We roughen hardened concrete walls so the next coat bonds. Right now that's crews with hand hammers on scaffolds, slow and hard on their arms. I want a lifting wall scabbler: seven air-driven hammer heads on a wheeled machine that we park at the wall. It should sweep sideways on its own while the operator sets the height. We run these ourselves across all our depots and pay for every repair, so worn parts have to come out on site with ordinary tools, and the bearings should be ones any dealer stocks. We need about 100 a year and I'd like each to cost us under 6,000 euros to build.

It has to work up to 3.0 m above the floor. We can finish the foot of the wall by hand, but no more than 350 mm of it. Each parking position should cover at least 0.75 m of width. Walls are out of plumb by up to 1 degree either way. It rides in our site hoists, which have a 1.4 x 1.4 m floor and a 2.1 m door, and two people push it, so keep it under 250 kg. On a level slab it should stand 400 N of push back from the wall at any height.

On site there's compressed air at 6.2 bar and a 230 V single-phase socket. Keep the electrical draw within 170 W. There's concrete grit everywhere, so think about what it does to anything that slides. If the power drops or someone hits stop, the hammers must stop and stay stopped until they're started again.

# The design

**1. What sets the loads**

The worst case is the head at full height, pushing back with 400 N. The top bit must reach 3,000 mm. A wall that leans 1 degree away takes about 10 mm off, so the bit reaches 3,020 mm on a plumb one, which puts the head's middle at 2,914 mm. The machine must also fold under a 2.1 m door. The two-stage mast follows from these two facts.

**2. Two stages, so that 3 m folds under a door**

A single mast would need 2,530 mm of travel plus 250 mm of runner, so 2,780 mm of upright. That doesn't pass the door. I use a fixed mast and a moving mast, each 1,515 mm long, with 1,265 mm of travel per stage. Lowered, the machine is 1,860 mm high.

The uprights are 40 x 40 x 3 tube. Bending is worst where the tilt link holds the mast, with the head at the end of its sweep. One upright, 400 mm off centre, then takes 400 x (450 + 400) / 800 = 425 N, and 425 N x 1,398 mm / 4,400 mm³ = 135 MPa, against 235 MPa for S235. The load changes uprights with every sweep, and a mast bar is welded on there, so that weld's fatigue life has to be worked out before release.

**3. Lifting by hand**

- The first rope lifts the moving mast. A second rope runs from the fixed mast over two sheaves on the moving mast to the carriage, which therefore rises twice as fast.
- I estimate 39 kg for the moving mast and 69 kg for carriage, rail and head. The winch rope pulls (39 + 2 x 69) x 9.81 = 1.74 kN.
- A motor lifting that at 50 mm/s gives 87 W of work. Through a worm at about 35% it would draw 250 W, over the 170 W limit, and it adds cost. A bought 20:1 worm winch with a load brake does the job.
- The crank needs 1,740 x 32 / 20 / 165 = 17 N before losses, or about 50 N with them. Full height takes 126 turns.
- The winch rope lifts 300 mm off centre, the second rope pulls down 230 mm to the other side, and the head may stand 450 mm out. With bearing blocks 164.5 mm apart, that is (1.74 x 300 + 0.68 x 230 + 0.27 x 450) / 164.5 = 4.9 kN sideways if one side takes it all. Only screw grip holds a rail sideways, so each upright rail has a screw in all 25 holes. At about 9 kN x 0.15 = 1.4 kN a screw that takes four, and a block spans two at most, so how far the rail spreads the load is still to be calculated.

**4. Meeting a wall that isn't plumb**

The mast pivots at its foot. A ladder-shaped link joins it to a slider on two 25 mm shafts, moved by a Tr20 x 4 screw. The slider's 75 mm of travel leans the mast 1.1 degrees forward and 2.2 back.

At 400 N the link carries 400 x 2,630 / 982 = 1.07 kN. Of that, 0.82 kN runs along the screw and 0.69 kN goes across the two bushes. With the head at the end of its sweep the load leans to one side: 0.69 x (450 + 89) / 178 = 2.1 kN on one bush if nothing else shares it. A 20 mm bush is rated at only 1.37 kN. The slider therefore has the same 25 mm shafts and bushes as the feed, which bear 3.14 kN standing still, as they do at work. The push along the screw also twists the slider, by 0.82 x 450 = 369 N m if nothing else shares it. On each half of a 130 mm bush block that is 369 / 2 / 0.065 = 2,840 N, against 1,570 N. Unless the mast's bars prove to take the rest, each shaft needs a second bush, and the bushes have to be tested under that.

A second Tr20 x 4 screw feeds the whole slide 150 mm toward the wall on 25 mm shafts. The thread's lead angle is 4 degrees, so both screws lock themselves. Star knobs clamp them against vibration. Two wheeled top arms set the distance to the wall.

**5. Sweeping 860 mm within a 1.4 m hoist**

- A 60 W gear motor turns a 20 x 10 ball screw at 450 rpm, which gives 75 mm/s. 60 W / 0.075 m/s is 800 N before losses, and I count on 550 N.
- A belt on a 40 mm pulley would need about 36 rpm and so a far larger reduction than the 3:1 gearhead.
- A motor in line with the screw would make the machine about 1,430 mm wide. It sits above the screw instead and drives it by chain, so the width is 1,235 mm.
- The inverter trips at 27% of torque, about 150 N. A caught bit should then stop the sweep before the raised machine tips sideways, at about (1.99 x 322 - 0.27 x 450) / 2.91 = 180 N. Without losses 27% would be 216 N, so the trip must be set from the push measured at the head. The trip stays live while the motor speeds up or slows down, because a bit caught then would otherwise meet the drive's full push. The ramps must stay under 2 x 20 / 75 = 0.53 s, so that the head stops in the 20 mm before its buffer. I set them to 0.4 s, which takes 75 x 0.4 / 2 = 15 mm. Whether that is slow enough not to set off the trip has to be tested.

**6. Seven hammers without gaps**

The bits are 32 mm wide and must follow each other at 30 mm height steps. The cylinder bores are 47 mm, so one column can't hold them. Two columns of four and three, 54 mm apart, leave over 10 mm between bores, even at the circlip grooves. The 8 mm air passages to the far column run through that gap, with 2.5 mm of steel on each side.

Air always presses the ring under the 24 mm crown: 72 mm² x 0.62 MPa = 45 N rearward. Air behind the crown gives 280 N, so 235 N is left to drive the blow. Ports in piston and liner do the switching, with no valve in each hammer.

The block floats 20 mm on two rods. Its two springs give 4.8 N/mm each, so they push with 200 N at the front and 395 N at the back. I estimate the recoil of all seven hammers at 300 N, which holds the block midway. That is still to be tested.

**7. Making 100 a year**

No piece needs its own die or mould at this volume.

- **Frames:** sawn S235 tube, nearly all with square ends, welded and painted. Bolts through a tube run in welded crush tubes.
- **Lugs, pads and brackets:** laser-cut plate in 5, 8 and 12 mm, with flat outlines and tapped holes. Guard and hood are folded 2 mm sheet.
- **Rails:** screwed into tapped strips inside the tubes, because a 3 mm wall holds too little thread.
- **Hammer block:** milled C45, with lead-ins for the O-rings and the bush bores reamed for a hand fit.
- **Liners and pistons:** turned 16MnCr5, case-hardened and ground, with reliefs where the wheel runs out.
- **Bits:** turned 42CrMo4 with brazed carbide points.
- **Manifold, risers and nut housing:** 6061-T6, sawn and machined.
- **Bought:** rails, ball bushes, pillow blocks, screws, winch, motor, castors, switchgear and air fittings.

**8. Air, cables and stopping**

Air passes a ball valve, then a filter, regulator and oiler, then a 3/2 solenoid valve on the carriage, in 19 mm hose. Two start buttons each pull in a self-holding relay, one for each direction. Stop, a trip or a power cut drops both relays, which vents the hammers and cuts the motor. The control cable hangs in a loop to a junction box on the carriage.

**9. Order of assembly**

1. Weld and paint every frame.
2. Fit bushes, shafts and feed screw to the slide, lower it onto the base and bolt the shaft supports.
3. Add castors, floor locks, slider and tilt screw.
4. Shim and screw the mast rails, stand the mast on its pivots and pin the ladder.
5. Add moving mast, carriage and cross rail.
6. Build the seven cartridges into the block and hang it on its rods. Fit the hood, arms, winch, air unit and control box.
7. Reeve the ropes, then lay hoses and cables.

**10. Service**

A bit comes off by driving out one spring pin. For a cylinder, take off the hood, the hose and two M8 screws, draw the block off its rods and remove one circlip. With the block off, the rear two bronze bushes come out by hand, and so do the front two once the M5 screw beside each is out. Sheaves run on 6203 bearings, and the screws and mast pivots on stock UCP and UCFL units.

**11. Check against the brief**

- **3.0 m reach:** met with open headroom. The bits' edge reaches 3,020 mm on a plumb wall and about 3,010 mm where the wall leans 1 degree away; the carbide ends 2 mm lower. With each mast and its travel 10 mm shorter, the bits would end about 10 mm short on the leaning wall. At full height the frame stands 3,125 mm high and the motor's terminal box reaches about 3,180 mm, and the wall must go on above 3,069 mm for the wheels to rest on it. Under a 3.0 m ceiling the bits reach about 2,770 mm; whether you have such walls is a question still open.
- **Foot of the wall:** met, 278 mm left, or about 290 mm where the wall leans 1 degree toward the machine.
- **Width per position:** met, 838 mm covered by both columns. The limit switches reverse the head 20 mm before each buffer.
- **Plumb:** met, 1.1 degrees forward and 2.2 back.
- **Hoist:** met. 1,235 mm wide, 1,860 mm high, and about 1,290 mm long with the arms fully out.
- **Mass:** estimated at 203 to 228 kg, to be weighed.
- **400 N push:** missed at full height. By estimate the front castors lift at about 300 N with the feed wound in. With it out they lift at about 400 N, or 380 N with the floor locks down, so there is no reserve. The upper wall must be worked with the feed out. More weight at the front would help here but would tip the raised machine toward the wall sooner. Pull-out rear legs with screw feet must give a reserve at 400 N, even with the feed wound in; their reach has to be worked out from the weighed machine.
- **Air at 6.2 bar:** sized for it; flow to be tested.
- **170 W:** a 60 W motor and about 12 W of controls; input to be measured.
- **Stop and restart:** met by the self-holding relays for stop and mains. If only the air fails, the hammers restart when it returns; a pressure switch must be added that drops the relays.
- **Grit:** the rails have double seals and capped holes. The ball screw lies bare and relies on its nut's scrapers, and the two Tr20 screws lie bare without any, as do the float rods under the hood; to be tested, with bellows added where they wear.
- **Site repair:** met for bits, cylinders, sheaves and the head's bronze bushes with a punch, circlip pliers, keys and spanners. Pressed in, the bushes would need a workshop. They are a hand fit instead, the rear two held by the float springs and the front two by a screw and washer over each flange. The rails are shimmed and set with a gauge bar, and a way to change them on site is still needed.
- **100 a year:** no piece needs a die or mould; the hours for two machines a week aren't worked out yet.
- **6,000 euros:** not costed, so open until the parts list and the hours are priced. The hand winch, stock tube, laser-cut plate and bought units serve it.

Two more weak spots remain. The lift has no fall catch if a rope parts. The moving mast and the carriage must each get a spring-loaded catch that grips when its rope goes slack, proved by a drop test. The raised machine has little reserve against tipping toward the wall, so it is raised only on a level floor, at the wall. Pull-out legs toward the wall must add that reserve, sized along with the rear ones.

**12. Why the mast stays down for now**

The model that follows still lacks the pull-out legs and the fall catches. Both hold up release, as does the missing pressure switch. The mast stays down until legs and catches are in, because without them the raised machine can tip over or drop its head. They must fit in the 22 kg left under the mass limit.

design.py (build123d, millimetres) builds the pieces and their assembly, and ends with product, the parts list, where each made piece names the folder of its shop programs. Part 1 of 4:

FILE: design.py
"""Lifting pneumatic wall scabbler with seven hammers. x runs toward the wall, y along it, z up."""
import math

from build123d import *


X, Y, Z = Vector(1, 0, 0), Vector(0, 1, 0), Vector(0, 0, 1)
SIDES = (-1, 1)  # near, far
UP = (Align.CENTER, Align.CENTER, Align.MIN)
DOWN = (Align.CENTER, Align.CENTER, Align.MAX)

# Stock tube: width, height, wall, corner radius
FRAME_TUBE = (40, 40, 2.5, 4)
MAST_TUBE = (40, 40, 3, 4)
SLIDE_TUBE = (30, 40, 3, 4)
LINK_TUBE = (30, 30, 2.5, 4)
FLAT_TUBE = (25, 40, 3, 4)
SLEEVE_TUBE = (50, 50, 4, 6)
TUBE = 40
HALF = TUBE / 2
SHEET, THIN, THICK, HEAVY = 2, 5, 8, 12  # sheet and plate
VENT = 4  # in closed tubes
WELD_PLAY = 0.2  # of a boss in its hole
CLEAR = {4: 4.5, 5: 5.5, 6: 6.6, 8: 9, 10: 11}  # ISO 273 medium
CRUSH_D, CRUSH_WALL = {8: 14, 10: 16}, 2.5  # welded in where a bolt passes through a tube
PITCH = {4: 0.7, 5: 0.8, 6: 1, 8: 1.25, 10: 1.5, 12: 1.75}
TAP_DEEP = {5: 12, 6: 13, 8: 18, 10: 22}  # of blind holes
WASHER = {5: (5.3, 10, 1), 6: (6.4, 12, 1.6), 10: (10.5, 20, 2)}  # ISO 7089: bore, outside, thickness
LOCK_WASHER = {5: (5.4, 9, 1.8), 6: (6.5, 10.8, 1.8), 8: (8.7, 13.5, 2.5), 10: (10.7, 16.6, 2.5)}  # wedge-locking pairs, on the head

# Bought bearings and guides
UNIT_BOLTS, UNIT_FOOT, UNIT_SHORT, UNIT_RING = 95, 14, 12.7, 31  # UCP pillow blocks
UCP202_H, UCP204_H = 30.2, 33.3
UCFL_BOLTS, UCFL_FOOT, UCFL_MIDDLE = 90, 12, 15  # UCFL202
JOURNAL, RING_D, GRUB_AT, GRUB_L = 15, 28.2, 13.5, 6
RAIL_H, RAIL_PITCH, RAIL_SEAT = 17.5, 60, 9  # size 20 profile rail
RAIL_CAP = (9.5, 2.2)  # shuts a counterbore against grit: diameter, thickness
BLOCK_H, BLOCK_L, BLOCK_FLANGE, BLOCK_HOLES = 30, 77.5, 10, (40, 53)  # its flanged block: holes along, across
SC25L = dict(shaft=25, h=26, w=76, long=130, tall=51.5, wing=42, bush=40, holes=(54, 100), thread=8, deep=18, through=7)
SK_H, SK_L, SK_FOOT, SK_BOLTS = 35, 24, 12, 56  # SK25 shaft support
LEAD_D, LEAD = 20, 4  # Tr20 x 4
NUT_D, NUT_FLANGE, NUT_HOLES = 26, 8, (33, 19)  # its bronze nut
CASTOR_H, CASTOR_D, CASTOR_TRAIL, CASTOR_STEM = 100, 75, 30, 12
CASTOR_PEDAL, ROLLER_PEDAL = 52, 32  # length of the brake pedal

# Base
BASE_Z = CASTOR_H + HALF
BASE_TOP = BASE_Z + HALF
BASE_X = (-330, 320)  # rear and front bars
BASE_Y, BASE_WIDE = 370, 800
BASE_MID = sum(BASE_X) / 2
BASE_SIDE_L = BASE_X[1] - BASE_X[0] - TUBE
CASTOR_X = 270  # of the front castors; the rear ones stand under the rear shaft supports
BOSS_D, SUPPORT_BOSS = 22, 12  # tapped, for the castors and the shaft supports
LOCK_Y, LOCK_BOLTS, LOCK_LIFT, LOCK_SPRING = 180, 64, 20, (-84, -10)
LOCK_RESERVE = 3  # stroke left with the pad on the floor, so that the spring presses the floor and not the slot's end

# Feed
GUIDE_Y, GUIDE_Z = 352, BASE_TOP + SK_H
GUIDE_L = BASE_X[1] - BASE_X[0] + SK_L
LEAD_IN = 0.5  # of the guide shafts, for their bushes' seals
FEED = (-150, 0)  # travel; it ends with the mass centre well behind the front castors
BUSH_X = (BASE_X[0] + (SK_L + SC25L["long"]) / 2 - FEED[0], BASE_X[1] - (SK_L + SC25L["long"]) / 2 - FEED[1])
PAD_Z = GUIDE_Z + SC25L["h"]
FEED_Z = BASE_TOP + UCP202_H
FEED_THREAD = (BASE_X[0] + UNIT_SHORT, BASE_X[1] - UNIT_SHORT)
FEED_NUT_X = -25
FEED_WHEEL_X, FEED_WHEEL_D = -380, 125
FEED_LOCK_X, FEED_KNOB = -367, (32, 6, 30)  # star knob: diameter, thread, stud
KNOB_ROOM = 4  # left to tighten
WHEEL_HUB, WHEEL_SCREW, WHEEL_FLAT = 32, 7, 6.5  # hub length, set screw from its end, flat from the axis

# Slide and tower
SLIDE_LOW = PAD_Z + THICK
SLIDE_TOP = SLIDE_LOW + SLIDE_TUBE[0]
SLIDE_Z = (SLIDE_LOW + SLIDE_TOP) / 2
SLIDE_X = (-175, 127)  # rear and front bars
SLIDE_END, PAD_L = 305, 120
MAST_Y = 400
BAR_L, SPINE_L, SLIDE_SIDE_L = 2 * MAST_Y - TUBE, SLIDE_X[1] - SLIDE_X[0] - TUBE, SLIDE_END - SLIDE_X[0] + HALF
POST_Y, POST_TOP = 110, 1180
TIE_Z, BRACE_LEAN, BRACE_TIE_Z = 1060, 18, 680
POST_L, TIE_L, BRACE_TIE_L = POST_TOP - SLIDE_TOP, 2 * POST_Y + TUBE, 2 * POST_Y - TUBE
BRACE_L = (TIE_Z - HALF - SLIDE_TOP) / math.cos(math.radians(BRACE_LEAN))

# Tilt gear
TILT_Z, SLIDER_X, TILT = 1215, -170, (-50, 25)
TILT_STOP, TILT_STOP_Y = (11, 30), 112  # two lugs end the forward lean while the raised mast still stands by itself
TILT_GUIDE_Y, TILT_BUSH_X = 89, SLIDER_X + 17  # the bushes sit forward of the nut, which leaves room for the handwheel behind the box
TILT_X = (TILT_BUSH_X + TILT[0] - SC25L["long"] / 2, TILT_BUSH_X + TILT[1] + SC25L["long"] / 2 + TILT_STOP[0])  # between the end plates
TILT_SHIM = (8.1, 14, 1)  # DIN 988, 8 x 14, at each shaft's front end; its thickness is picked to fill the welded and painted box
TILT_SHAFT_L = TILT_X[1] - TILT_X[0] - TILT_SHIM[2]
TILT_THREAD = (TILT_X[0] - HEAVY - UCFL_MIDDLE + UNIT_SHORT, TILT_X[1] + HEAVY + UCFL_MIDDLE - UNIT_SHORT)
TILT_LOCK_OUT, TILT_KNOB = 42, (40, 8, 40)
TILT_LOCK_X = TILT_X[1] + HEAVY + TILT_LOCK_OUT
CHEEK_Y = POST_Y + HALF
SLIDER_Z = TILT_Z + SC25L["h"]
TILT_WHEEL_X, TILT_WHEEL_D, TILT_HANDLE = -350, 160, 27
LINK_Y, LINK_L, LINK_SLOPE, LINK_END, RUNGS = 150, 360, 40, 20, (100, 300)
LINK_PIN, LINK_SHOULDER, LINK_BUSH, LINK_BORE = 12, 40, 18, 12.2  # ISO 7379 shoulder screw
LINK_RAIL_L, RUNG_L, LINK_BUSH_L = LINK_L + 2 * LINK_END, 2 * LINK_Y - LINK_TUBE[0], LINK_SHOULDER - 1
LINK_WAY = X.rotate(Axis.Y, -LINK_SLOPE)
LINK_LOW = Vector(-200, 0, 1285)
LINK_TOP = LINK_LOW + LINK_WAY * LINK_L
LUG_Y = LINK_Y - LINK_SHOULDER / 2

# Masts
MAST_X, MAST_LOW, MAST_L = 135, 265, 1515
MAST_TOP, MAST_MID = MAST_LOW + MAST_L, MAST_LOW + MAST_L / 2
MAST_BARS = (390, 1510, MAST_TOP - HALF)
PIVOT_Y, PIVOT_D, PIVOT_PIN, PIVOT_L = 340, 20, 19.97, 102
PIVOT_Z = SLIDE_TOP + HEAVY + UCP204_H
LIFT = 1265  # of each stage, for a wall 3 m high that leans away by 1 degree
RUNNER_H, RUNNER_HALF, BLOCK_ROOM = MAST_L - LIFT, 40, 4  # the steel plates that carry the blocks meet the caps; the blocks' seals stay clear
BLOCK_SLOT = 2  # across, in those plates: takes up the welded frames' width
BLOCK_Z = (MAST_LOW + BLOCK_ROOM + BLOCK_L / 2, MAST_LOW + RUNNER_H - BLOCK_ROOM - BLOCK_L / 2)
BLOCK_MID = sum(BLOCK_Z) / 2
SPACER = 12
STAGE_X = MAST_X + TUBE + BLOCK_H + SPACER + THICK
STAGE_BARS = (BLOCK_Z[0], MAST_TOP - HALF)  # the low one is flat and lies between the block's screws
MAST_RAIL_SCREWS = [RAIL_PITCH * k for k in range(-12, 13)]  # every hole, since the screws' grip alone holds a rail sideways; class 12.9 at 9 N m
MAST_RAIL_L = MAST_L - 2
MAST_CAP_L, STAGE_CAP_L = STAGE_X - MAST_X - 2, TUBE + BLOCK_H + THICK
STRIP, STRIP_END, PLUG_WELD = (6, 16), 15, 8  # tapped strips in the tubes behind the rails
STRIP_X = HALF - MAST_TUBE[2] - STRIP[0] / 2
MAST_PLUG_WELDS, BEAM_PLUG_WELDS = (-510, 390), (-300, 300)

# Top arms
ARM_Y, SLEEVE_X, SLEEVE_L, SADDLE_L = 320, 160, 220, 70
SLEEVE_Z = MAST_TOP + SLIDE_TUBE[0] + SLEEVE_TUBE[0] / 2
ARM_END, ARM_L, ARM_OUT, ARM_CLAMP_X = 568, 500, 80, 225
ARM_IN = ARM_END - SLEEVE_X - SLEEVE_L / 2
ARM_PLATE = (46, 56)
WELD_NUT = 6.5  # its height
ARM_PLAY = 0.9  # the clamp screw and its weight push the arm into a corner of the sleeve
ARM_SLOT, ARM_STOP = 12, 8  # a screw in the sleeve's inboard wall runs in a slot of the arm and is its outer stop
ARM_SLOT_Z = (ARM_END - ARM_L / 2 - ARM_CLAMP_X - ARM_IN,
              ARM_END - ARM_L / 2 - ARM_CLAMP_X + ARM_OUT - math.sqrt(((ARM_SLOT - ARM_STOP) / 2) ** 2 - ARM_PLAY**2))  # centres of its ends, rearward from the arm's middle

# Winch and ropes
ROPE_Y, ROPE_X, ROPE_D, ROPE_LAY = 335, 183, 5, 5.2  # the ropes' way
WINCH_SLOPE, WINCH_AXIS, WORM_Y, WORM_Z, WINCH_RATIO = 15, 90, 70, 30, 20
WINCH_BOLTS = [(x, y) for x in (-62, 90) for y in (-20, 20)]
WINCH_BASE, ROPE_WINDOW, ROPE_WINDOW_X = (-41, 95), (26, 66), 12  # the rope leaves downward through the base
DRUM_R, CRANK_R = 32, 165
DRUM = Vector(-40, 345, 1408)
ROPE_START, DEAD_TURNS = 26, 4  # the working turns then lie evenly about the low sheave's plane, within 1 degree
WINCH_WAY, WINCH_UP = X.rotate(Axis.Y, -WINCH_SLOPE), Z.rotate(Axis.Y, -WINCH_SLOPE)
WINCH = Location(Plane(DRUM - WINCH_UP * WINCH_AXIS, WINCH_WAY, WINCH_UP))
WINCH_ARM_START = DRUM + Y * (MAST_Y - DRUM.Y) - WINCH_UP * (WINCH_AXIS + HEAVY + HALF) - WINCH_WAY * 70
WINCH_ARM_L = (MAST_X - HALF - WINCH_ARM_START.X) / WINCH_WAY.X
SHEAVE_D, SHEAVE_R, SHEAVE_W, SHEAVE_GAP, GROOVE_R, GROOVE_FLARE = 86, 38, 18, 5, 2.75, 45
BEARING_D, BEARING_W, AXLE_D, SHEAVE_LIP = 40, 12, 17, 2  # 6203
AXLE_HEX, AXLE_HEX_L, AXLE_STUD, AXLE_COLLAR, AXLE_RELIEF = 22, 4.5, 25, 21, (7.8, 3)
BORE_GROOVE, AXLE_GROOVE = (42.5, 1.85), (16.2, 1.1)  # DIN 472 and DIN 471: diameter, width
SHEAVE_OFF, AXLE_END = SHEAVE_GAP + SHEAVE_W / 2, SHEAVE_GAP + SHEAVE_W - 1
LOW_SHEAVE = Vector(ROPE_X - 3 * SHEAVE_R, ROPE_Y, MAST_BARS[0])
STAGE_EYE = Vector(180, 300, STAGE_BARS[0] - FLAT_TUBE[0] / 2 - THICK)  # under the low bar, beside the pivot bearing: at full lift the ferrule stays under the top sheave
TOP_SHEAVE = Vector(ROPE_X - SHEAVE_R, STAGE_EYE.Y, MAST_TOP - TUBE - SHEAVE_D / 2 - 3)
FALL_Y = (-230, -55)  # anchored fall, carriage's fall
AXLE_NUT_ROOM = 13  # for a spanner, under the top bar
TWIN_Z = STAGE_BARS[1] - HALF - AXLE_NUT_ROOM  # at full lift the carriage's ferrule stays under its sheave
TWIN_Y = (FALL_Y[0] + SHEAVE_R, FALL_Y[1] - SHEAVE_R)
KEEPER_D, KEEPER_L, KEEPER_R = 8, 34, 49
EYE_EDGE, EYE_H = 16, 35

# Lift carriage and rail
CARRIAGE_X = STAGE_X + HALF + BLOCK_H  # back of the side plates
CARRIAGE_Y, CARRIAGE_BARS = 335, (310, 500)
CARRIAGE_H, CARRIAGE_BAR_L = CARRIAGE_BARS[1] - CARRIAGE_BARS[0] + TUBE, 2 * CARRIAGE_Y - TUBE
CARRIAGE_TUBE_X = CARRIAGE_X + THICK + HALF
BEAM_X, BEAM_L, BEAM_Z = CARRIAGE_TUBE_X + TUBE, 1180, (325, 505)
BEAM_FACE = BEAM_X + HALF
BEAM_GAP = BEAM_Z[1] - BEAM_Z[0] - TUBE
END_POST_Y = BEAM_L / 2 - HALF
STRAP_BOLTS = (-30, 30)
SWEEP, HEAD_Y = 900, 435
CROSS_RAIL_L = SWEEP + BLOCK_L
CROSS_RAIL_SCREWS = [2 * RAIL_PITCH * k for k in range(-4, 5)]  # every second hole
BUFFER_L, BUFFER_OUT = 15, 17
END_LUG_Y = CROSS_RAIL_L / 2 + BUFFER_L
SCREW_X, SCREW_Z = BEAM_FACE + UCP202_H, sum(BEAM_Z) / 2
BALL_D, BALL_LEAD, BALL_NUT_D, BALL_NUT_PCD = 20, 10, 36, 47
BALL_THREAD = 2 * (END_POST_Y - UNIT_SHORT)

# Traverse drive
CHAIN_PITCH, CHAIN_ROLLER, CHAIN_LINKS, TEETH = 9.525, 6.35, 50, 15  # 06B-1
CHAIN_C = (CHAIN_LINKS - TEETH) * CHAIN_PITCH / 2
CHAIN_Y, SHAFT_END, KEY_Y = 610, 633, 620
MOTOR_X, MOTOR_FRAME, MOTOR_BOLTS = BEAM_X, 90, 73.6
MOTOR_OFFSET = 18  # of a 90 frame gearhead's shaft and boss from the middle of its bolts
MOTOR_SHAFT_X = MOTOR_X + MOTOR_OFFSET
MOTOR_Z = SCREW_Z + math.sqrt(CHAIN_C**2 - (SCREW_X - MOTOR_SHAFT_X) ** 2)
CHAIN_WAY = Vector(MOTOR_SHAFT_X - SCREW_X, 0, MOTOR_Z - SCREW_Z).normalized()
MOTOR_PLATE_Y = BEAM_L / 2 + THIN  # its outer face
GUARD, GUARD_H, GUARD_R, GUARD_RELIEF = (250, 75), 44, 2, 2
GUARD_FOOT, GUARD_SCREWS = (30, 33), 124  # the rear screw comes out behind the upper beam
BOND = (20, 130)  # the rail's earth screw, from the ball screw's axis: x, z

# Head carriage
RISER, RISER_SIZE, HEAD_PLATE = 35, (58, 70), 12
HEAD_X = BEAM_FACE + BLOCK_H + RISER  # back of the head plate
HEAD_Z, HEAD_WIDE, HEAD_LOW, HEAD_TOP = 384, 124, 260, 541  # at full lift the hood passes under the arms, and the bits under the hanging wall rollers
HOUSING, HOUSING_BORE = (60, 64, 40), 36.6
OVERRUN, SWITCH_GAP, SWITCH_L = 20, 2, 55  # the housing passes a limit switch this far before the buffer, at this gap
SWITCH_Y, SWITCH_Z = SWEEP / 2 - OVERRUN + HOUSING[2] / 2, 392
SWITCH_X, SWITCH_FACE = BEAM_X + 2, HEAD_X - HOUSING[0] - SWITCH_GAP
HOUSING_SCREWS = (24, 50)
HOOD_X, HOOD_FAR_END, HOOD_LOW, HOOD_R, HOOD_CORNER = (410, 565), 505, (325, 440), 4, 8
HOOD_HOLE, HOOD_HOLE_X = 8, 500
HOOD_SCREWS = [(-1, 345), (1, 460), (-1, 518), (1, 518)]  # side, height
ROD_Y, ROD_Z, ROD_D, ROD_ROOT, ROD_RELIEF, ROD_FILLET = -42, 102, 20, 24, (17, 3), 1
ROD_SEAT, SEAT_PLAY = (32, 3), 0.04  # both seats are bored in one set-up, and locate and square the rods' collars
ROD_TAP = 34  # the stop screws are long enough to draw the block on against the free springs
FLOAT, SPRING_L, SPRING_FREE, SPRING_D, SPRING_WIRE, SPRING_COILS = 20, 67, 88, 32, 3, 7  # together 200 to 395 N; the hammers' recoil of 300 N holds the block midway
REBOUND, REBOUND_D, BUSH_D, BUSH_L, BUSH_FLANGE = 4, 25, 26.07, 25, (32, 3)  # bushes of nominal 26 are sold oversize for pressing in; the block is reamed to their largest, for a hand fit
BUSH_SCREW, BUSH_WASHER = 21.5, (5.3, 15, 1.2)  # the front flanges' screws, from the rods' axes; their large washers
ROD_STEP = SPRING_L - FLOAT - REBOUND

# Hammer block; depths run from its back toward the wall
HAMMER_X = HEAD_X + HEAD_PLATE + SPRING_L + BUSH_FLANGE[1]
BLOCK = (120, 240, 78)
ROD_L, ROD_PLAY = SPRING_L + BLOCK[2] + 2 * BUSH_FLANGE[1] + REBOUND, 0.1
BORES = [(27 * (-1) ** k, 30 * (k - 3)) for k in range(7)]  # rows of four and three
BORE_D, BORE_SMALL, BORE_STEP = 47, 43, 60
CLIP_D, CLIP_AT, CLIP_W = 49.5, 4, 1.85  # DIN 472 groove
MOUTH_LEAD, STEP_LEAD, RING_LEAD_ANGLE = 0.8, 0.6, 30  # lead-ins for the O-rings, on the radius
GROOVE_LEAD, GROOVE_LEAD_ANGLE = 0.6, 20  # leads the rear O-ring out of the circlip groove
GROOVE_LEAD_L = GROOVE_LEAD / math.tan(math.radians(GROOVE_LEAD_ANGLE))
PASSAGE_D, PASSAGE_AT = 8, 52
MANIFOLD = (45, 24)
CHANNEL = (196, 14, 12)
MANIFOLD_SCREWS = [(z, a) for z in (-112, 0, 112) for a in (-15.5, 15.5)]
INLET_Z, INLET_ROOM = 45, 22
PORT_D, PORT_PITCH, PORT_L = 20.955, 1.814, 12  # ISO 228 G1/2
GASKET, GASKET_SQUEEZED = 1, 0.85

# One hammer
CROWN_D, ROD_BORE, PISTON_PLAY, LINER_PLAY = 24, 22, 0.04, 0.15
LINER = (10, 102)  # its ends
CAP_THREAD, CAP_PITCH, CAP_FACE, CAP_BOSS, CAP_FLATS = 32, 1.5, 22, 32, 27
THREAD_RELIEF, RELIEF_AT, CAP_RELIEF = (32.4, 3), 20, (29.6, 2.5)  # diameter, width
INLET_GALLERY, INLET_AT, PISTON_RELIEF = (29, 7), 54, (19, 3)  # gallery and relief also give the grinding wheel its run-out
RING_AT, RING_W, RING_DEEP = (38, 67), 3.4, 2.05
GALLERY = (46, 57, 41)  # from, to, diameter
LAND = (58, 64, 88, 97)
NOSE_D, NOSE_AT, EXHAUST_D, EXHAUST_AT, PORT_HOLE, WIPER_D = 39, 82, 27, 85, 5, 30
WIPER_PRESS = 0.1  # oversize of its case
PISTON_L, CROWN_L, SPIGOT_D, SPIGOT_L, SPIGOT_PLAY, SPIGOT_R = 110, 14, 18, 26, 0.2, 0.8
SEAL_GROOVE, SEAL_AT, SEAL_LEAD = (19.1, 2.2), 2.5, 0.8  # the crown's seal stops short of the inlet gallery
DUCT_D, DUCT_L, DUCT_AT, DUCT_CROSS = 10, 40, 34, 6
STROKE = LAND[0] - CROWN_L - CAP_FACE
BIT_D, BIT_L, BIT_SOCKET, BIT_PIN, BIT_PIN_AT, BIT_NECK, BIT_TAPER = 32, 38, 24, 6, 13, 27, 8
BIT_AT = CAP_FACE + PISTON_L - BIT_SOCKET
POINT_D, POINT_HOLE, POINT_DEEP, POINT_OUT = 7, 7.1, 7, 5
POINTS = [(0, 0), (10.5, 0), (0, 10.5), (-10.5, 0), (0, -10.5)]

# Control box: its z points at the operator
BOX_SIZE, BOX_DEEP, BOX_SEAM, BOX_WALL, BOX_R = (200, 210), 120, 52, 1.5, 18
BOX_Y, BOX_Z = -280, 1673
BOX = Location(Plane((MAST_X - HALF - THIN, BOX_Y, BOX_Z), -Y, -X))
BUTTONS = [(x, -77) for x in (-50, 0, 50)]
WINDOW, WINDOW_Y, SLOTS_Y = (50, 26), 51, -30
DIN_Y, TERMINAL_Y, GLAND_Z = 20, -58, 26
DIN_SCREWS, TERMINAL_SCREWS, EARTH_SCREW = [(-86, DIN_Y), (86, DIN_Y)], [(-55, TERMINAL_Y), (55, TERMINAL_Y)], (-80, TERMINAL_Y)
LID_EARTH, LID_BOSS = (-80, -45), 10
GLANDS = (-36, 0, 36)
MODULE_SIZE = dict(breaker=(18, 82, 76), supply=(25, 82, 90), relay=(27, 82, 80), inverter=(68, 128, 78))  # wide, tall, deep
MODULE_X = dict(breaker=[-78], supply=[-55], relay=[-27, 2], inverter=[53])
SHOULDER, TERMINAL_PITCH, TERMINAL_ROWS = (18.5, 20), 6.2, (5, 14)  # a module's shoulders, and its rows of terminals from its ends
TERMINALS = dict(  # rows from the top down: outer, inner, inner, outer
    breaker=("L-out N-out", "", "", "L-in N-in"),
    supply=("L N", "", "", "+24 0V"),
    relay=("12 22 32 42", "14 24 34 44", "11 21 31 41", "A1 A2"),
    inverter=("L N", "", "COM FWD REV ready-out ready-in STO", "U V W PE"))
PLUG_R = 18
PLUG = Location(Plane((-230, 545, PLUG_R), Y, X))

# Air
AIR_Y, AIR_Z, AIR_X = 55, 810, (-185, -55)  # filter, regulator and oiler
AIR_SCREWS = [(-135, AIR_Z + 18), (-105, AIR_Z + 18)]
AIR_BRACKET_X, COCK_L = -140, 56
VALVE = Vector(268, 130, CARRIAGE_BARS[1] + HALF + THIN)
JUNCTION, JUNCTION_SIZE = Vector(VALVE.X, -140, CARRIAGE_BARS[0] + HALF + THIN), (36, 60, 30)  # on the low bar: its cable stays under the twin sheaves at full lift
CORD_GRIP = (15, 16)  # diameter, length
VALVE_L, VALVE_AXIS, SHELF_SCREWS = 70, 22, (-20, 20)
PORT_SEAL = (21, 26, 1.5)  # DIN 7603 A: bore, outside, thickness
ELBOW_OFF, ELBOW_AXIS, ELBOW_TAIL, HOSE_D, AIR_BAR = PORT_SEAL[2], 17, 40, 27, 6.2
HOSE_BORE, HOSE_END, CLIP_ON, CLIP_BITE = 19, 27, 16, 0.5  # the length on a tail, and where and how deep its clip bites


def at(point, up=Z, right=None):
    """The place whose z points along up and whose x points along right."""
    up = Vector(up)
    return Location(Plane(Vector(point), right if right is not None else Y if abs(up.X) > 0.99 else X, up))


def upright(point, thickness=THICK):
    """The place of a plate that stands along x and z, with its middle plane through the point."""
    return at(Vector(point) + Y * thickness / 2, -Y, X)


def placed(shape, places):
    return [place * shape for place in places]


def on(places, *spots):
    """Each of the spots (a place, or x, y, z) in each of the places."""
    return [place * (spot if isinstance(spot, Location) else Pos(*spot)) for place in places for spot in spots]


def grid(dx, dy):
    return [(i * dx / 2, j * dy / 2) for i in SIDES for j in SIDES]


def tube(size, length, mitres=(0, 0)):
    """A length of tube along z about its middle, with its ends cut at these angles."""
    w, h, wall, r = size
    with BuildPart() as bar:
        with BuildSketch():
            RectangleRounded(w, h, r)
            RectangleRounded(w - 2 * wall, h - 2 * wall, r - wall, mode=Mode.SUBTRACT)
        extrude(amount=length / 2 + w, both=True)
        for end, mitre in zip(SIDES, mitres):
            split(bisect_by=Plane((0, 0, end * length / 2), z_dir=Z.rotate(Axis.Y, -mitre) * end), keep=Keep.BOTTOM)
    return bar.part


def drilled_tube(size, length, through=(), one_wall=(), across=(), mitres=(0, 0)):
    """A tube with holes (diameter, places along it): along x through both walls or the +x wall only, or across along y."""
    with BuildPart() as bar:
        add(tube(size, length, mitres))
        for holes, way, depth in ((through, X, None), (one_wall, X, size[2] + 1), (across, Y, None)):
            for d, places in holes:
                with Locations(*[at(way * size[0] / 2 + Z * z, way) for z in places]):
                    Hole(d / 2, depth)
    return bar.part


def turned(points):
    """A solid of revolution about z from its half section (radius, z)."""
    with BuildPart() as piece:
        with BuildSketch(Plane.XZ):
            with BuildLine():
                Polyline(*points, close=True)
            make_face()
        revolve(axis=Axis.Z)
    return piece.part


def recess(radius, groove, z):
    """The four corners of a groove (diameter, width) that starts at z in a face of this radius."""
    d, wide = groove
    return [(radius, z), (d / 2, z), (d / 2, z + wide), (radius, z + wide)]


def plate(length, width, thickness, holes=(), corner=3):
    """A rectangular plate on z = 0 with holes (diameter, places)."""
    with BuildPart() as piece:
        with BuildSketch():
            RectangleRounded(length, width, corner) if corner else Rectangle(length, width)
            for d, places in holes:
                with Locations(*places):
                    Circle(d / 2, mode=Mode.SUBTRACT)
        extrude(amount=thickness)
    return piece.part


def lug(corners, holes, thickness=THICK):
    """A lug of plate from its corners (x, y, radius), with holes (diameter, x, y)."""
    with BuildPart() as piece:
        with BuildSketch() as face:
            with BuildLine():
                Polyline(*[c[:2] for c in corners], close=True)
            make_face()
            for x, y, r in corners:
                if r:
                    fillet(face.vertices().sort_by_distance((x, y, 0))[0], r)
            for d, x, y in holes:
                with Locations((x, y)):
                    Circle(d / 2, mode=Mode.SUBTRACT)
        extrude(amount=thickness, dir=Z)
    return piece.part


# ---------------------------------------------------------------- base
def make_base_side():
    return drilled_tube(FRAME_TUBE, BASE_SIDE_L, through=[(BOSS_D, [CASTOR_X - BASE_MID])], one_wall=[(VENT, [0])])


def base_bar_holes():
    return [(SUPPORT_BOSS, [s * GUIDE_Y + t * SK_BOLTS / 2 for s in SIDES for t in SIDES]), (CRUSH_D[10], [s * UNIT_BOLTS / 2 for s in SIDES])]


def make_base_front_bar():
    return drilled_tube(FRAME_TUBE, BASE_WIDE, through=base_bar_holes())


def make_base_rear_bar():
    return drilled_tube(FRAME_TUBE, BASE_WIDE, through=[*base_bar_holes(), (BOSS_D, [s * GUIDE_Y for s in SIDES]),
                                                        (CRUSH_D[8], [s * LOCK_Y + t * LOCK_BOLTS / 2 for s in SIDES for t in SIDES])])


def crush_tube(bolt):
    with BuildPart() as spacer:
        with BuildSketch():
            Circle(CRUSH_D[bolt] / 2)
            Circle(CRUSH_D[bolt] / 2 - CRUSH_WALL, mode=Mode.SUBTRACT)
        extrude(amount=-TUBE)
    return spacer.part


def make_support_boss():
    with BuildPart() as boss:
        Cylinder(SUPPORT_BOSS / 2, TUBE, align=DOWN)
        add(tapped(6, TAP_DEEP[6]), mode=Mode.SUBTRACT)
    return boss.part


def make_crush_tube_m8():
    return crush_tube(8)


def make_crush_tube_m10():
    return crush_tube(10)


def make_castor_boss():
    with BuildPart() as boss:
        Cylinder((BOSS_D - WELD_PLAY) / 2, TUBE, align=UP)
        chamfer(boss.edges().filter_by(GeomType.CIRCLE), 0.5)
        Hole(CASTOR_STEM / 2)
    return boss.part


def make_feed_shaft():
    with BuildPart() as shaft:
        Cylinder(SC25L["shaft"] / 2, GUIDE_L)
        chamfer(shaft.edges().filter_by(GeomType.CIRCLE), LEAD_IN)
    return shaft.part


def make_feed_lock_lug():
    """Stands on the rear bar's back; the origin lies on its knob's axis."""
    bar, low = BASE_X[0] - HALF - FEED_LOCK_X, BASE_Z - FEED_Z
    return lug([(-12, 12, 10), (-12, low - 4, 6), (bar, low - 16, 0), (bar, low + 16, 0), (bar - 4, low + 22, 0), (bar - 4, 12, 10)], [(FEED_KNOB[1], 0, 0)], HEAVY)


# ---------------------------------------------------------------- slide and tower
def make_slide_side():
    return drilled_tube(SLIDE_TUBE, SLIDE_SIDE_L)


def make_slide_bar():
    return drilled_tube(SLIDE_TUBE, BAR_L, one_wall=[(VENT, [MAST_Y / 2])])


def make_slide_spine():
    return drilled_tube(SLIDE_TUBE, SPINE_L, one_wall=[(VENT, [80])])


def make_bush_pad():
    """Its origin lies over the middle of the ball bush; x points outward."""
    inner, outer, end = -SC25L["w"] / 2 - 2, MAST_Y + HALF - GUIDE_Y - 6, PAD_L / 2
    return lug([(inner, -end, 4), (outer, -end, 4), (outer, end, 4), (inner, end, 4)], [(6, x, y) for x, y in grid(*SC25L["holes"])])


def make_pivot_pad():
    """Its origin lies under the pillow block; y points outward."""
    outer = MAST_Y + HALF - PIVOT_Y - 6
    return lug([(-66, -22, 4), (66, -22, 4), (66, outer, 4), (-66, outer, 4)], [(10, s * UNIT_BOLTS / 2, 0) for s in SIDES], HEAVY)


def nut_bracket(reach):
    return lug([(-28, -24, 8), (28, -24, 8), (28, reach, 0), (-28, reach, 0)], [(NUT_D + 0.5, 0, 0), *[(5, x, y) for x, y in grid(*NUT_HOLES)]], HEAVY)


def make_feed_nut_bracket():
    return nut_bracket(SLIDE_LOW - FEED_Z)


def make_post():
    return drilled_tube(FRAME_TUBE, POST_L)


def make_post_tie():
    return drilled_tube(FRAME_TUBE, TIE_L)


def make_brace():
    return drilled_tube(FRAME_TUBE, BRACE_L, one_wall=[(VENT, [-300])], mitres=(-BRACE_LEAN, -BRACE_LEAN))


def make_brace_tie():
    return drilled_tube(FRAME_TUBE, BRACE_TIE_L, one_wall=[(VENT, [0])])


def make_cheek():
    """Side of the screw box, with its gusset down the post; the origin is over the post, at the screw's height."""
    rear, front = TILT_X[0] - HEAVY - THIN - SLIDE_X[0], TILT_X[1] + HEAVY + THIN - SLIDE_X[0]
    with BuildPart() as cheek:
        with BuildSketch() as face:
            with BuildLine():
                Polyline((rear, 10), (rear, -55), (-60, -55), (-45, -105), (14, -115), (100, -55), (front, -55), (front, 10), close=True)
            make_face()
            fillet(face.vertices(), 6)
        extrude(amount=THIN, dir=Z)
    return cheek.part


def make_tilt_end_plate():
    with BuildPart() as end:
        with BuildSketch():
            with Locations((0, -16)):
                Rectangle(2 * CHEEK_Y, 66)
            with Locations((0, 20)):
                SlotCenterToCenter(40, LEAD_D + 6, rotation=90, mode=Mode.SUBTRACT)  # the screw drops in from above
            for d, y in ((10, UCFL_BOLTS / 2), (CLEAR[8], TILT_GUIDE_Y)):
                with Locations((-y, 0), (y, 0)):
                    Circle(d / 2, mode=Mode.SUBTRACT)
        extrude(amount=HEAVY)
    return end.part


def make_tilt_stop():
    return plate(*TILT_STOP, THICK, corner=0)


def make_tilt_lock_lug():
    return lug([(-TILT_LOCK_OUT, -22, 0), (14, -14, 12), (14, 14, 12), (-TILT_LOCK_OUT, 22, 0)], [(TILT_KNOB[1], 0, 0)], HEAVY)


def make_air_bracket():
    return plate(100, 44, THIN, [(CLEAR[6], [(x - AIR_BRACKET_X, 0) for x, _ in AIR_SCREWS])])


def tapped(d, deep):
    """The room of a blind tapped hole under z = 0, drilled four pitches deeper than its thread."""
    core, drilled = (d - PITCH[d]) / 2, deep + 4 * PITCH[d]
    return turned([(0, 0), (d / 2, 0), (d / 2, -deep), (core, -deep), (core, -drilled), (0, -drilled - 0.6 * core)])


def make_tilt_shaft():
    with BuildPart() as shaft:
        Cylinder(SC25L["shaft"] / 2, TILT_SHAFT_L, align=UP)
        chamfer(shaft.edges().filter_by(GeomType.CIRCLE), LEAD_IN)
        with Locations(at((0, 0, 0), -Z), (0, 0, TILT_SHAFT_L)):
            add(tapped(8, TAP_DEEP[8]), mode=Mode.SUBTRACT)
    return shaft.part


def make_slider_plate():
    return plate(SC25L["long"], 2 * LUG_Y + 4, THICK, [(6, [(x, s * TILT_GUIDE_Y + y) for s in SIDES for y, x in grid(*SC25L["holes"])])])


def make_tilt_nut_bracket():
    return nut_bracket(SC25L["h"])


def make_slider_lug():
    low = SLIDER_Z + THICK - LINK_LOW.Z
    return lug([(-15, low, 0), (45, low, 0), (15, 16, 14), (-15, 16, 12)], [(10, 0, 0)])


def make_link_rail():
    return drilled_tube(LINK_TUBE, LINK_RAIL_L, through=[(LINK_BUSH, [-LINK_L / 2, LINK_L / 2])])


def make_link_rung():
    return drilled_tube(LINK_TUBE, RUNG_L, one_wall=[(VENT, [0])])


def make_link_bush():
    with BuildPart() as bush:
        Cylinder((LINK_BUSH - WELD_PLAY) / 2, LINK_BUSH_L)
        chamfer(bush.edges().filter_by(GeomType.CIRCLE), 0.5)
        Hole(LINK_BORE / 2)
    return bush.part


# ---------------------------------------------------------------- masts
def make_mast_upright():
    return drilled_tube(MAST_TUBE, MAST_L, one_wall=[(CLEAR[5], MAST_RAIL_SCREWS), (PLUG_WELD, MAST_PLUG_WELDS)], across=[(PIVOT_D, [PIVOT_Z - MAST_MID])])


def make_stage_upright():
    return drilled_tube(MAST_TUBE, MAST_L, one_wall=[(CLEAR[5], MAST_RAIL_SCREWS), (PLUG_WELD, MAST_PLUG_WELDS)])


def nut_strip(screws):
    """Flat bar along z with an M5 hole along x for each screw of a rail."""
    with BuildPart() as strip:
        with BuildSketch(Plane.XY.offset(screws[0] - STRIP_END)):
            Rectangle(*STRIP)
        extrude(amount=screws[-1] - screws[0] + 2 * STRIP_END)
        with Locations(*[at((0, 0, z), X) for z in screws]):
            Hole(2.5)
    return strip.part


def make_upright_strip():
    return nut_strip(MAST_RAIL_SCREWS)


def make_mast_bar():
    return drilled_tube(MAST_TUBE, BAR_L, one_wall=[(VENT, [0])])


def make_stage_low_bar():
    return drilled_tube(FLAT_TUBE, BAR_L, one_wall=[(VENT, [0])])


def make_mast_cap():
    """Closes an upright and reaches past the blocks to the stage plate, which it stops."""
    return plate(MAST_CAP_L, TUBE, THICK)


def make_stage_cap():
    """Closes an upright and reaches past the blocks to the carriage plate, which it stops."""
    return plate(STAGE_CAP_L, TUBE, THICK)


def make_pivot_pin():
    r = PIVOT_PIN / 2
    return turned([(0, 0), (r - 1, 0), (r, 1), (r, PIVOT_L - 1), (r - 1, PIVOT_L), (0, PIVOT_L)])


def make_mast_lug():
    reach, mid = MAST_X - HALF - LINK_TOP.X, MAST_BARS[1] - LINK_TOP.Z
    return lug([(-16, -16, 14), (reach, mid - 16, 0), (reach, mid + 16, 0), (-16, 18, 14)], [(10, 0, 0)])


def make_low_sheave_lug():
    """Hooks under the low mast bar, against the rope's upward pull."""
    rear, foot = MAST_X - HALF - LOW_SHEAVE.X, -KEEPER_R - 14
    return lug([(-18, 18, 12), (-18, foot, 10), (14, foot, 10), (rear + 36, -HALF - 14, 8), (rear + 36, -HALF, 0), (rear, -HALF, 0), (rear, 18, 0)],
               [(CLEAR[10], 0, 0), (KEEPER_D + 0.4, 0, -KEEPER_R)], HEAVY)


def make_top_sheave_lug():
    rear, top = MAST_X - HALF - TOP_SHEAVE.X, MAST_BARS[2] - HALF - TOP_SHEAVE.Z
    return lug([(-22, -18, 14), (17, -18, 14), (17, 12, 10), (rear + 36, top, 0), (rear + 4, top, 0)], [(CLEAR[10], 0, 0)], HEAVY)


def make_twin_sheave_lug():
    y = (TWIN_Y[1] - TWIN_Y[0]) / 2
    return lug([(-y - 22, -18, 12), (y + 22, -18, 12), (y + 22, 66, 4), (-y - 22, 66, 4)], [(d, s * y, z) for s in SIDES for d, z in ((CLEAR[10], 0), (KEEPER_D + 0.4, KEEPER_R))])


def make_rope_keeper():
    with BuildPart() as keeper:
        Cylinder(KEEPER_D / 2, KEEPER_L, align=UP)
    return keeper.part


def eye_lug(length, width):
    return lug([(-EYE_EDGE, -width / 2, 10), (length, -width / 2, 3), (length, width / 2, 3), (-EYE_EDGE, width / 2, 10)], [(10, 0, 0)])


def make_rope_lug():
    return eye_lug(55, 44)


def make_carriage_rope_lug():
    return eye_lug(CARRIAGE_TUBE_X + HALF - 6 - ROPE_X, 64)


def make_winch_arm():
    return drilled_tube(MAST_TUBE, WINCH_ARM_L, mitres=(0, WINCH_SLOPE))


def rope_window(thickness):
    with BuildPart() as window:
        with Locations((ROPE_WINDOW_X, 0, 0)):
            add(plate(*ROPE_WINDOW, thickness, corner=6))
    return window.part


def make_winch_plate():
    inner, outer = WINCH_BASE[0] - 9, WINCH_BASE[1]
    with BuildPart() as seat:
        add(lug([(-78, inner, 6), (108, inner, 6), (108, outer, 6), (-78, outer, 6)], [(10, x, y) for x, y in WINCH_BOLTS], HEAVY))
        add(rope_window(HEAVY), mode=Mode.SUBTRACT)
    return seat.part


def make_box_plate():
    """In the control box's own frame; it reaches over to the upright and up to the top bar."""
    with BuildPart() as back:
        with BuildSketch():
            with Locations((16, -2)):
                RectangleRounded(226, 180, 8)
            for d, places in ((5, [*DIN_SCREWS, EARTH_SCREW]), (4, TERMINAL_SCREWS)):
                with Locations(*places):
                    Circle(d / 2, mode=Mode.SUBTRACT)
        extrude(amount=THIN)
    return back.part


def runner_plate(inner, outer, holes=()):
    """The plate on one mast side's two blocks; its origin lies between them."""
    with BuildPart() as runner:
        add(lug([(inner, -RUNNER_H / 2, 4), (outer, -RUNNER_H / 2, 4), (outer, RUNNER_H / 2, 4), (inner, RUNNER_H / 2, 4)], holes))
        with BuildSketch():
            with Locations(*[(0, z - BLOCK_MID) for z in BLOCK_Z]):
                with GridLocations(*BLOCK_HOLES[::-1], 2, 2):
                    SlotCenterToCenter(BLOCK_SLOT, CLEAR[6])
        extrude(amount=THICK, mode=Mode.SUBTRACT)
    return runner.part


def make_stage_plate():
    return runner_plate(-RUNNER_HALF, RUNNER_HALF)


def make_block_spacer():
    return plate(BLOCK_HOLES[1] + 17, BLOCK_HOLES[0] + 18, SPACER, [(CLEAR[6], grid(*BLOCK_HOLES[::-1]))])


def make_saddle():
    return drilled_tube(SLIDE_TUBE, SADDLE_L)


def make_sleeve():
    return drilled_tube(SLEEVE_TUBE, SLEEVE_L, through=[(CLEAR[8], [ARM_CLAMP_X - SLEEVE_X])])


def make_arm():
    """Its z points rearward, and the slot lies in the wall at +x."""
    with BuildPart() as arm:
        add(tube(MAST_TUBE, ARM_L))
        with BuildSketch(Plane.YZ.offset(HALF)):
            with Locations((0, sum(ARM_SLOT_Z) / 2)):
                SlotCenterToCenter(ARM_SLOT_Z[1] - ARM_SLOT_Z[0], ARM_SLOT, rotation=90)
        extrude(amount=-MAST_TUBE[2], mode=Mode.SUBTRACT)
    return arm.part


def make_arm_plate():
    return plate(*ARM_PLATE, HEAVY, [(CASTOR_STEM, [(0, 0)])], corner=6)


def make_sheave():
    r, bore, seat = SHEAVE_D / 2, BEARING_D / 2, SHEAVE_LIP + BEARING_W
    with BuildPart() as sheave:
        add(turned([(bore - SHEAVE_LIP, 0), (r - 0.5, 0), (r, 0.5), (r, SHEAVE_W - 0.5), (r - 0.5, SHEAVE_W), (bore + 0.5, SHEAVE_W), (bore, SHEAVE_W - 0.5),
                    *recess(bore, BORE_GROOVE, seat)[::-1], (bore, SHEAVE_LIP), (bore - SHEAVE_LIP, SHEAVE_LIP)]))
        with BuildSketch(Plane.XZ) as groove:  # flared, with a round root
            apex = SHEAVE_R - ROPE_D / 2 + GROOVE_R - GROOVE_R / math.sin(math.radians(GROOVE_FLARE / 2))
            mouth = (r + 1 - apex) * math.tan(math.radians(GROOVE_FLARE / 2))
            Polygon((apex, SHEAVE_W / 2), (r + 1, SHEAVE_W / 2 - mouth), (r + 1, SHEAVE_W / 2 + mouth), align=None)
            fillet(groove.vertices().sort_by(Axis.X)[0], GROOVE_R)
        revolve(axis=Axis.Z, mode=Mode.SUBTRACT)
    return sheave.part


def make_sheave_axle():
    """The hexagon seats on the lug at z = 0; the stud points to -z."""
    seat, r = SHEAVE_GAP + SHEAVE_LIP, AXLE_D / 2
    clip = seat + BEARING_W
    with BuildPart() as axle:
        add(turned([(0, -AXLE_STUD), (4, -AXLE_STUD), (5, 1 - AXLE_STUD), *recess(5, AXLE_RELIEF, -AXLE_RELIEF[1])[:3], (AXLE_COLLAR / 2, 0), (AXLE_COLLAR / 2, seat), (r, seat),
                    *recess(r, AXLE_GROOVE, clip), (r, AXLE_END - 0.5), (r - 0.5, AXLE_END), (0, AXLE_END)]))
        with BuildSketch():
            RegularPolygon(AXLE_HEX / 2, 6, major_radius=False)
        extrude(amount=AXLE_HEX_L)
    return axle.part


# ---------------------------------------------------------------- lift carriage and rail
def make_carriage_plate():
    """Its origin lies between the two blocks; x points outward."""
    inner = CARRIAGE_Y - MAST_Y
    return runner_plate(inner - 26, RUNNER_HALF, [(CLEAR[10], inner, SCREW_Z + z - BLOCK_MID) for z in STRAP_BOLTS])


def make_carriage_upright():
    return drilled_tube(MAST_TUBE, CARRIAGE_H, through=[(CRUSH_D[10], [SCREW_Z + z - sum(CARRIAGE_BARS) / 2 for z in STRAP_BOLTS])])


def make_carriage_bar():
    return drilled_tube(MAST_TUBE, CARRIAGE_BAR_L, one_wall=[(VENT, [0])])


def make_shelf():
    with BuildPart() as shelf:
        with BuildSketch():
            with Locations((16, 0)):
                RectangleRounded(66, 60, 4)
            with Locations(*[(0, y) for y in SHELF_SCREWS]):
                Circle(CLEAR[5] / 2, mode=Mode.SUBTRACT)
        extrude(amount=THIN)
    return shelf.part


def make_beam():
    return drilled_tube(MAST_TUBE, BEAM_L, one_wall=[(CLEAR[5], CROSS_RAIL_SCREWS), (PLUG_WELD, BEAM_PLUG_WELDS)])


def make_beam_strip():
    return nut_strip(CROSS_RAIL_SCREWS)


def make_end_post():
    return drilled_tube(MAST_TUBE, BEAM_GAP, through=[(CRUSH_D[10], [s * UNIT_BOLTS / 2 for s in SIDES])])


def make_strap():
    return plate(50, BEAM_GAP, THICK, [(CLEAR[10], [(0, z) for z in STRAP_BOLTS])], corner=0)


def make_buffer_lug():
    return lug([(-BUFFER_OUT, -16, 0), (15, -16, 8), (15, 16, 8), (-BUFFER_OUT, 16, 0)], [(6, 0, 0)])


def make_switch_lug():
    low = BEAM_Z[0] + HALF - SWITCH_Z
    return lug([(-13, low, 0), (13, low, 0), (13, 13, 12), (-13, 13, 12)], [(12.5, 0, 0)])


def guard_ears():
    """The guard's screws on the motor plate, from the ball screw's axis: x, z."""
    spots = [CHAIN_WAY * CHAIN_C / 2 + Y.cross(CHAIN_WAY) * s * GUARD_SCREWS / 2 for s in SIDES]
    return [(p.X, p.Z) for p in spots]


def make_motor_plate():
    """Its origin lies on the ball screw's axis."""
    mx, mz = MOTOR_X - SCREW_X, MOTOR_Z - SCREW_Z
    with BuildPart() as wall:
        with BuildSketch() as face:
            with BuildLine():
                Polyline((-76, -50), (56, -50), (56, 105), (mx + 52, mz + 54), (mx - 52, mz + 54), (mx - 52, mz - 60), (-76, 50), close=True)
            make_face()
            fillet(face.vertices(), 10)
            Circle(JOURNAL / 2 + 2, mode=Mode.SUBTRACT)
            with Locations((mx + MOTOR_OFFSET, mz)):
                SlotCenterToCenter(4, 36, rotation=90, mode=Mode.SUBTRACT)
            with Locations((mx, mz)):
                with GridLocations(MOTOR_BOLTS, MOTOR_BOLTS, 2, 2):
                    SlotCenterToCenter(4, CLEAR[6], rotation=90, mode=Mode.SUBTRACT)  # to tension the chain
            with Locations(*guard_ears(), BOND):
                Circle(2.5, mode=Mode.SUBTRACT)
        extrude(amount=THIN, dir=Z)
    return wall.part


def folded(wide, drop, radius):
    """The section of sheet that is folded down on both sides; the underside of its top lies on the x axis."""
    with BuildSketch() as section:
        with Locations((0, -drop)):
            RectangleRounded(wide + 2 * SHEET, 2 * (drop + SHEET), radius + SHEET)
            RectangleRounded(wide, 2 * drop, radius, mode=Mode.SUBTRACT)
            Rectangle(2 * wide, 2 * drop, align=(Align.CENTER, Align.MAX), mode=Mode.SUBTRACT)
    return section.sketch


def make_chain_guard():
    """A tray about its middle, the underside of its top on z = 0, with a foot folded out of each long side."""
    (long, wide), bend = GUARD, GUARD_R + SHEET
    with BuildPart() as guard:
        add(plate(long - 2 * GUARD_R, wide - 2 * GUARD_R, SHEET, corner=0))
        for plane, across, along in ((Plane.YZ, wide, long), (Plane.XZ, long, wide)):
            with BuildSketch(plane):
                add(folded(across, GUARD_H - bend, GUARD_R))
            extrude(amount=along / 2 - GUARD_R - GUARD_RELIEF, both=True)
        with BuildSketch(Plane.YZ):
            with Locations((wide / 2, -GUARD_H)):
                RectangleRounded(2 * GUARD_FOOT[1], 4 * bend, bend, align=Align.MIN)
                with Locations((SHEET, SHEET)):
                    RectangleRounded(2 * GUARD_FOOT[1], 4 * bend, GUARD_R, align=Align.MIN, mode=Mode.SUBTRACT)
                Rectangle(GUARD_FOOT[1], bend, align=Align.MIN, mode=Mode.INTERSECT)
            mirror(about=Plane.YZ)
        extrude(amount=GUARD_FOOT[0] / 2, both=True)
        with Locations(*[(0, s * GUARD_SCREWS / 2, SHEET - GUARD_H) for s in SIDES]):
            Hole(CLEAR[5] / 2, SHEET)
    return guard.part


# ---------------------------------------------------------------- head
def make_riser():
    return plate(*RISER_SIZE, RISER, [(CLEAR[6], grid(*BLOCK_HOLES))], corner=0)


def make_nut_housing():
    """The ball nut's bore runs along z; the face at +x seats on the head plate."""
    seat = HEAD_X - SCREW_X
    with BuildPart() as housing:
        with Locations((seat - HOUSING[0] / 2, 0, 0)):
            Box(*HOUSING, align=DOWN)
        CounterSinkHole(HOUSING_BORE / 2, HOUSING_BORE / 2 + 0.5, counter_sink_angle=90)
        with PolarLocations(BALL_NUT_PCD / 2, 4, 45):
            add(tapped(6, TAP_DEEP[6]), mode=Mode.SUBTRACT)
        with Locations(*[at((seat, y, z - HOUSING[2] / 2), X) for z, y in grid(*HOUSING_SCREWS)]):
            add(tapped(6, TAP_DEEP[6]), mode=Mode.SUBTRACT)
    return housing.part

def make_head_plate():
    """Its origin lies on the hammer block's middle line."""
    with BuildPart() as back:
        with BuildSketch():
            with Locations((0, (HEAD_TOP + HEAD_LOW) / 2 - HEAD_Z)):
                RectangleRounded(HEAD_WIDE, HEAD_TOP - HEAD_LOW, HOOD_R + 1)
            with Locations(*[(y, z + dz - HEAD_Z) for z in BEAM_Z for y, dz in grid(*BLOCK_HOLES)], *[(y, SCREW_Z + z - HEAD_Z) for y, z in grid(*HOUSING_SCREWS)]):
                Circle(CLEAR[6] / 2, mode=Mode.SUBTRACT)
            with Locations(*[(ROD_Y, s * ROD_Z) for s in SIDES]):
                Circle(CLEAR[10] / 2, mode=Mode.SUBTRACT)
        extrude(amount=HEAD_PLATE)
        with Locations(*[(ROD_Y, s * ROD_Z, HEAD_PLATE) for s in SIDES]):
            Hole(ROD_SEAT[0] / 2, ROD_SEAT[1])
        with Locations(*[at((s * HEAD_WIDE / 2, z - HEAD_Z, HEAD_PLATE / 2), X * s) for s, z in HOOD_SCREWS]):
            add(tapped(5, TAP_DEEP[5]), mode=Mode.SUBTRACT)
    return back.part


def make_float_rod():
    """Its collar lies under z = 0, in the head plate's seat."""
    r, root, collar, back = (ROD_D - ROD_PLAY) / 2, ROD_ROOT / 2, (ROD_SEAT[0] - SEAT_PLAY) / 2, -ROD_SEAT[1]
    with BuildPart() as rod:
        add(turned([(0, back), (collar - 0.5, back), (collar, back + 0.5), (collar, 0), (root, 0), (root, ROD_STEP), (r, ROD_STEP), (r, ROD_L - 1), (r - 1, ROD_L), (0, ROD_L)]))
        fillet(rod.edges().filter_by(GeomType.CIRCLE).filter_by_position(Axis.Z, 0, 0).sort_by(SortBy.RADIUS)[0], ROD_FILLET)
        with BuildSketch(Plane.XZ):  # round relief for the grinding wheel
            with Locations((ROD_RELIEF[0] / 2, ROD_STEP)):
                SlotOverall(ROD_ROOT, ROD_RELIEF[1], align=Align.MIN)
        revolve(axis=Axis.Z, mode=Mode.SUBTRACT)
        with Locations(at((0, 0, back), -Z)):
            add(tapped(10, TAP_DEEP[10]), mode=Mode.SUBTRACT)
        with Locations((0, 0, ROD_L)):
            add(tapped(8, ROD_TAP), mode=Mode.SUBTRACT)
    return rod.part


def make_float_spring():
    return turned([(SPRING_D / 2 - SPRING_WIRE, 0), (SPRING_D / 2, 0), (SPRING_D / 2, SPRING_L), (SPRING_D / 2 - SPRING_WIRE, SPRING_L)])


def make_rebound_washer():
    """Stretched onto its rod."""
    with BuildPart() as washer:
        with BuildSketch():
            Circle(REBOUND_D / 2)
            Circle((ROD_D - 1) / 2, mode=Mode.SUBTRACT)
        extrude(amount=REBOUND)
    return washer.part


def make_hood():
    """The underside of its top lies on z = 0; x runs from its back edge. The far side stops short of the manifold."""
    long, inner = HOOD_X[1] - HOOD_X[0], HEAD_WIDE / 2
    with BuildPart() as hood:
        with BuildSketch(Plane.YZ):
            add(folded(HEAD_WIDE, HEAD_TOP - HOOD_LOW[0], HOOD_R))
        extrude(amount=long)
        with Locations((HOOD_FAR_END - HOOD_X[0], inner - HOOD_R - SHEET, SHEET), (0, 0, HOOD_LOW[1] - HEAD_TOP)):
            Box(long, HEAD_WIDE, HEAD_TOP, align=(Align.MIN, Align.MIN, Align.MAX), mode=Mode.SUBTRACT)
        fillet(hood.edges().filter_by(Axis.Y).filter_by(lambda edge: edge.center().Z < -inner), HOOD_CORNER)
        with Locations(*[at((HEAD_X + HEAD_PLATE / 2 - HOOD_X[0], s * (inner + SHEET), z - HEAD_TOP), Y * s) for s, z in HOOD_SCREWS]):
            Hole(CLEAR[5] / 2, SHEET)
        with Locations((HOOD_HOLE_X - HOOD_X[0], 0, SHEET)):
            Hole(HOOD_HOLE / 2, SHEET)
    return hood.part


def make_hammer_block():
    with BuildPart() as block:
        Box(*BLOCK, align=UP)
        r, small, groove_end, slope = BORE_D / 2, BORE_SMALL / 2, CLIP_AT + CLIP_W, math.tan(math.radians(RING_LEAD_ANGLE))
        with Locations(*BORES):
            add(turned([(0, 0), (r + MOUTH_LEAD, 0), (r, MOUTH_LEAD / slope), (r, CLIP_AT), (CLIP_D / 2, CLIP_AT), (CLIP_D / 2, groove_end),
                        (r + GROOVE_LEAD, groove_end), (r, groove_end + GROOVE_LEAD_L), (r, BORE_STEP),
                        (small + STEP_LEAD, BORE_STEP), (small, BORE_STEP + STEP_LEAD / slope), (small, BLOCK[2]), (0, BLOCK[2])]), mode=Mode.SUBTRACT)
        with Locations(*[(ROD_Y, s * ROD_Z) for s in SIDES]):
            Hole(BUSH_D / 2)
        with Locations(*[(ROD_Y + BUSH_SCREW, s * ROD_Z, BLOCK[2]) for s in SIDES]):
            add(tapped(5, TAP_DEEP[5]), mode=Mode.SUBTRACT)
        for x, y in BORES:  # a passage from the manifold's face to each bore
            with Locations(at((BLOCK[0] / 2, y, PASSAGE_AT), X)):
                Hole(PASSAGE_D / 2, BLOCK[0] / 2 - x)
        with Locations(*[at((BLOCK[0] / 2, y, PASSAGE_AT + a), X) for y, a in MANIFOLD_SCREWS]):
            add(tapped(5, TAP_DEEP[5]), mode=Mode.SUBTRACT)
    return block.part


def make_manifold():
    with BuildPart() as manifold:
        add(plate(BLOCK[1], *MANIFOLD, [(CLEAR[5], MANIFOLD_SCREWS), (PORT_D, [(INLET_Z, 0)])], corner=0))
        with BuildSketch():
            SlotOverall(*CHANNEL[:2])
            with Locations((INLET_Z, 0)):
                Circle(INLET_ROOM / 2)
        extrude(amount=CHANNEL[2], mode=Mode.SUBTRACT)
    return manifold.part


def make_manifold_gasket():
    with BuildPart() as gasket:
        with BuildSketch():
            RectangleRounded(BLOCK[1], MANIFOLD[0], 2)
            SlotOverall(*CHANNEL[:2], mode=Mode.SUBTRACT)
            with Locations(*MANIFOLD_SCREWS):
                Circle(CLEAR[5] / 2, mode=Mode.SUBTRACT)
        extrude(amount=GASKET)
    return gasket.part


def make_cylinder_liner():
    big, small, nose = (BORE_D - LINER_PLAY) / 2, (BORE_SMALL - LINER_PLAY) / 2, NOSE_D / 2
    crown, rod, thread = CROWN_D / 2, ROD_BORE / 2, CAP_THREAD / 2
    (back, front), mouth = LINER, RELIEF_AT + THREAD_RELIEF[1]
    outside = [(big - 0.5, back), (big, back + 0.5), *recess(big, (BORE_D - 2 * RING_DEEP, RING_W), RING_AT[0]), (big, GALLERY[0]), (GALLERY[2] / 2, GALLERY[0]), (GALLERY[2] / 2, GALLERY[1]), (big, GALLERY[1]),
               (big, BORE_STEP), (small, BORE_STEP), *recess(small, (BORE_SMALL - 2 * RING_DEEP, RING_W), RING_AT[1]), (small, BLOCK[2]), (nose, NOSE_AT), (nose, front - 1), (nose - 1, front)]
    inside = [(WIPER_D / 2 + 0.5, front), (WIPER_D / 2, front - 0.5), (WIPER_D / 2, LAND[3]), (rod, LAND[3]), (rod, LAND[2]), (EXHAUST_D / 2, LAND[2]), (EXHAUST_D / 2, LAND[1]), (rod, LAND[1]),
              (rod, LAND[0]), *recess(crown, INLET_GALLERY, LAND[0] - INLET_GALLERY[1])[2::-1],
              (crown, mouth + SEAL_LEAD), (crown + SEAL_LEAD / 2, mouth), *recess(thread, THREAD_RELIEF, RELIEF_AT)[2::-1], (thread, back)]
    with BuildPart() as liner:
        add(turned(outside + inside))
        with Locations(at((0, 0, INLET_AT), X), at((0, 0, INLET_AT), Y), at((0, 0, EXHAUST_AT), X)):
            Hole(PORT_HOLE / 2)
    return liner.part
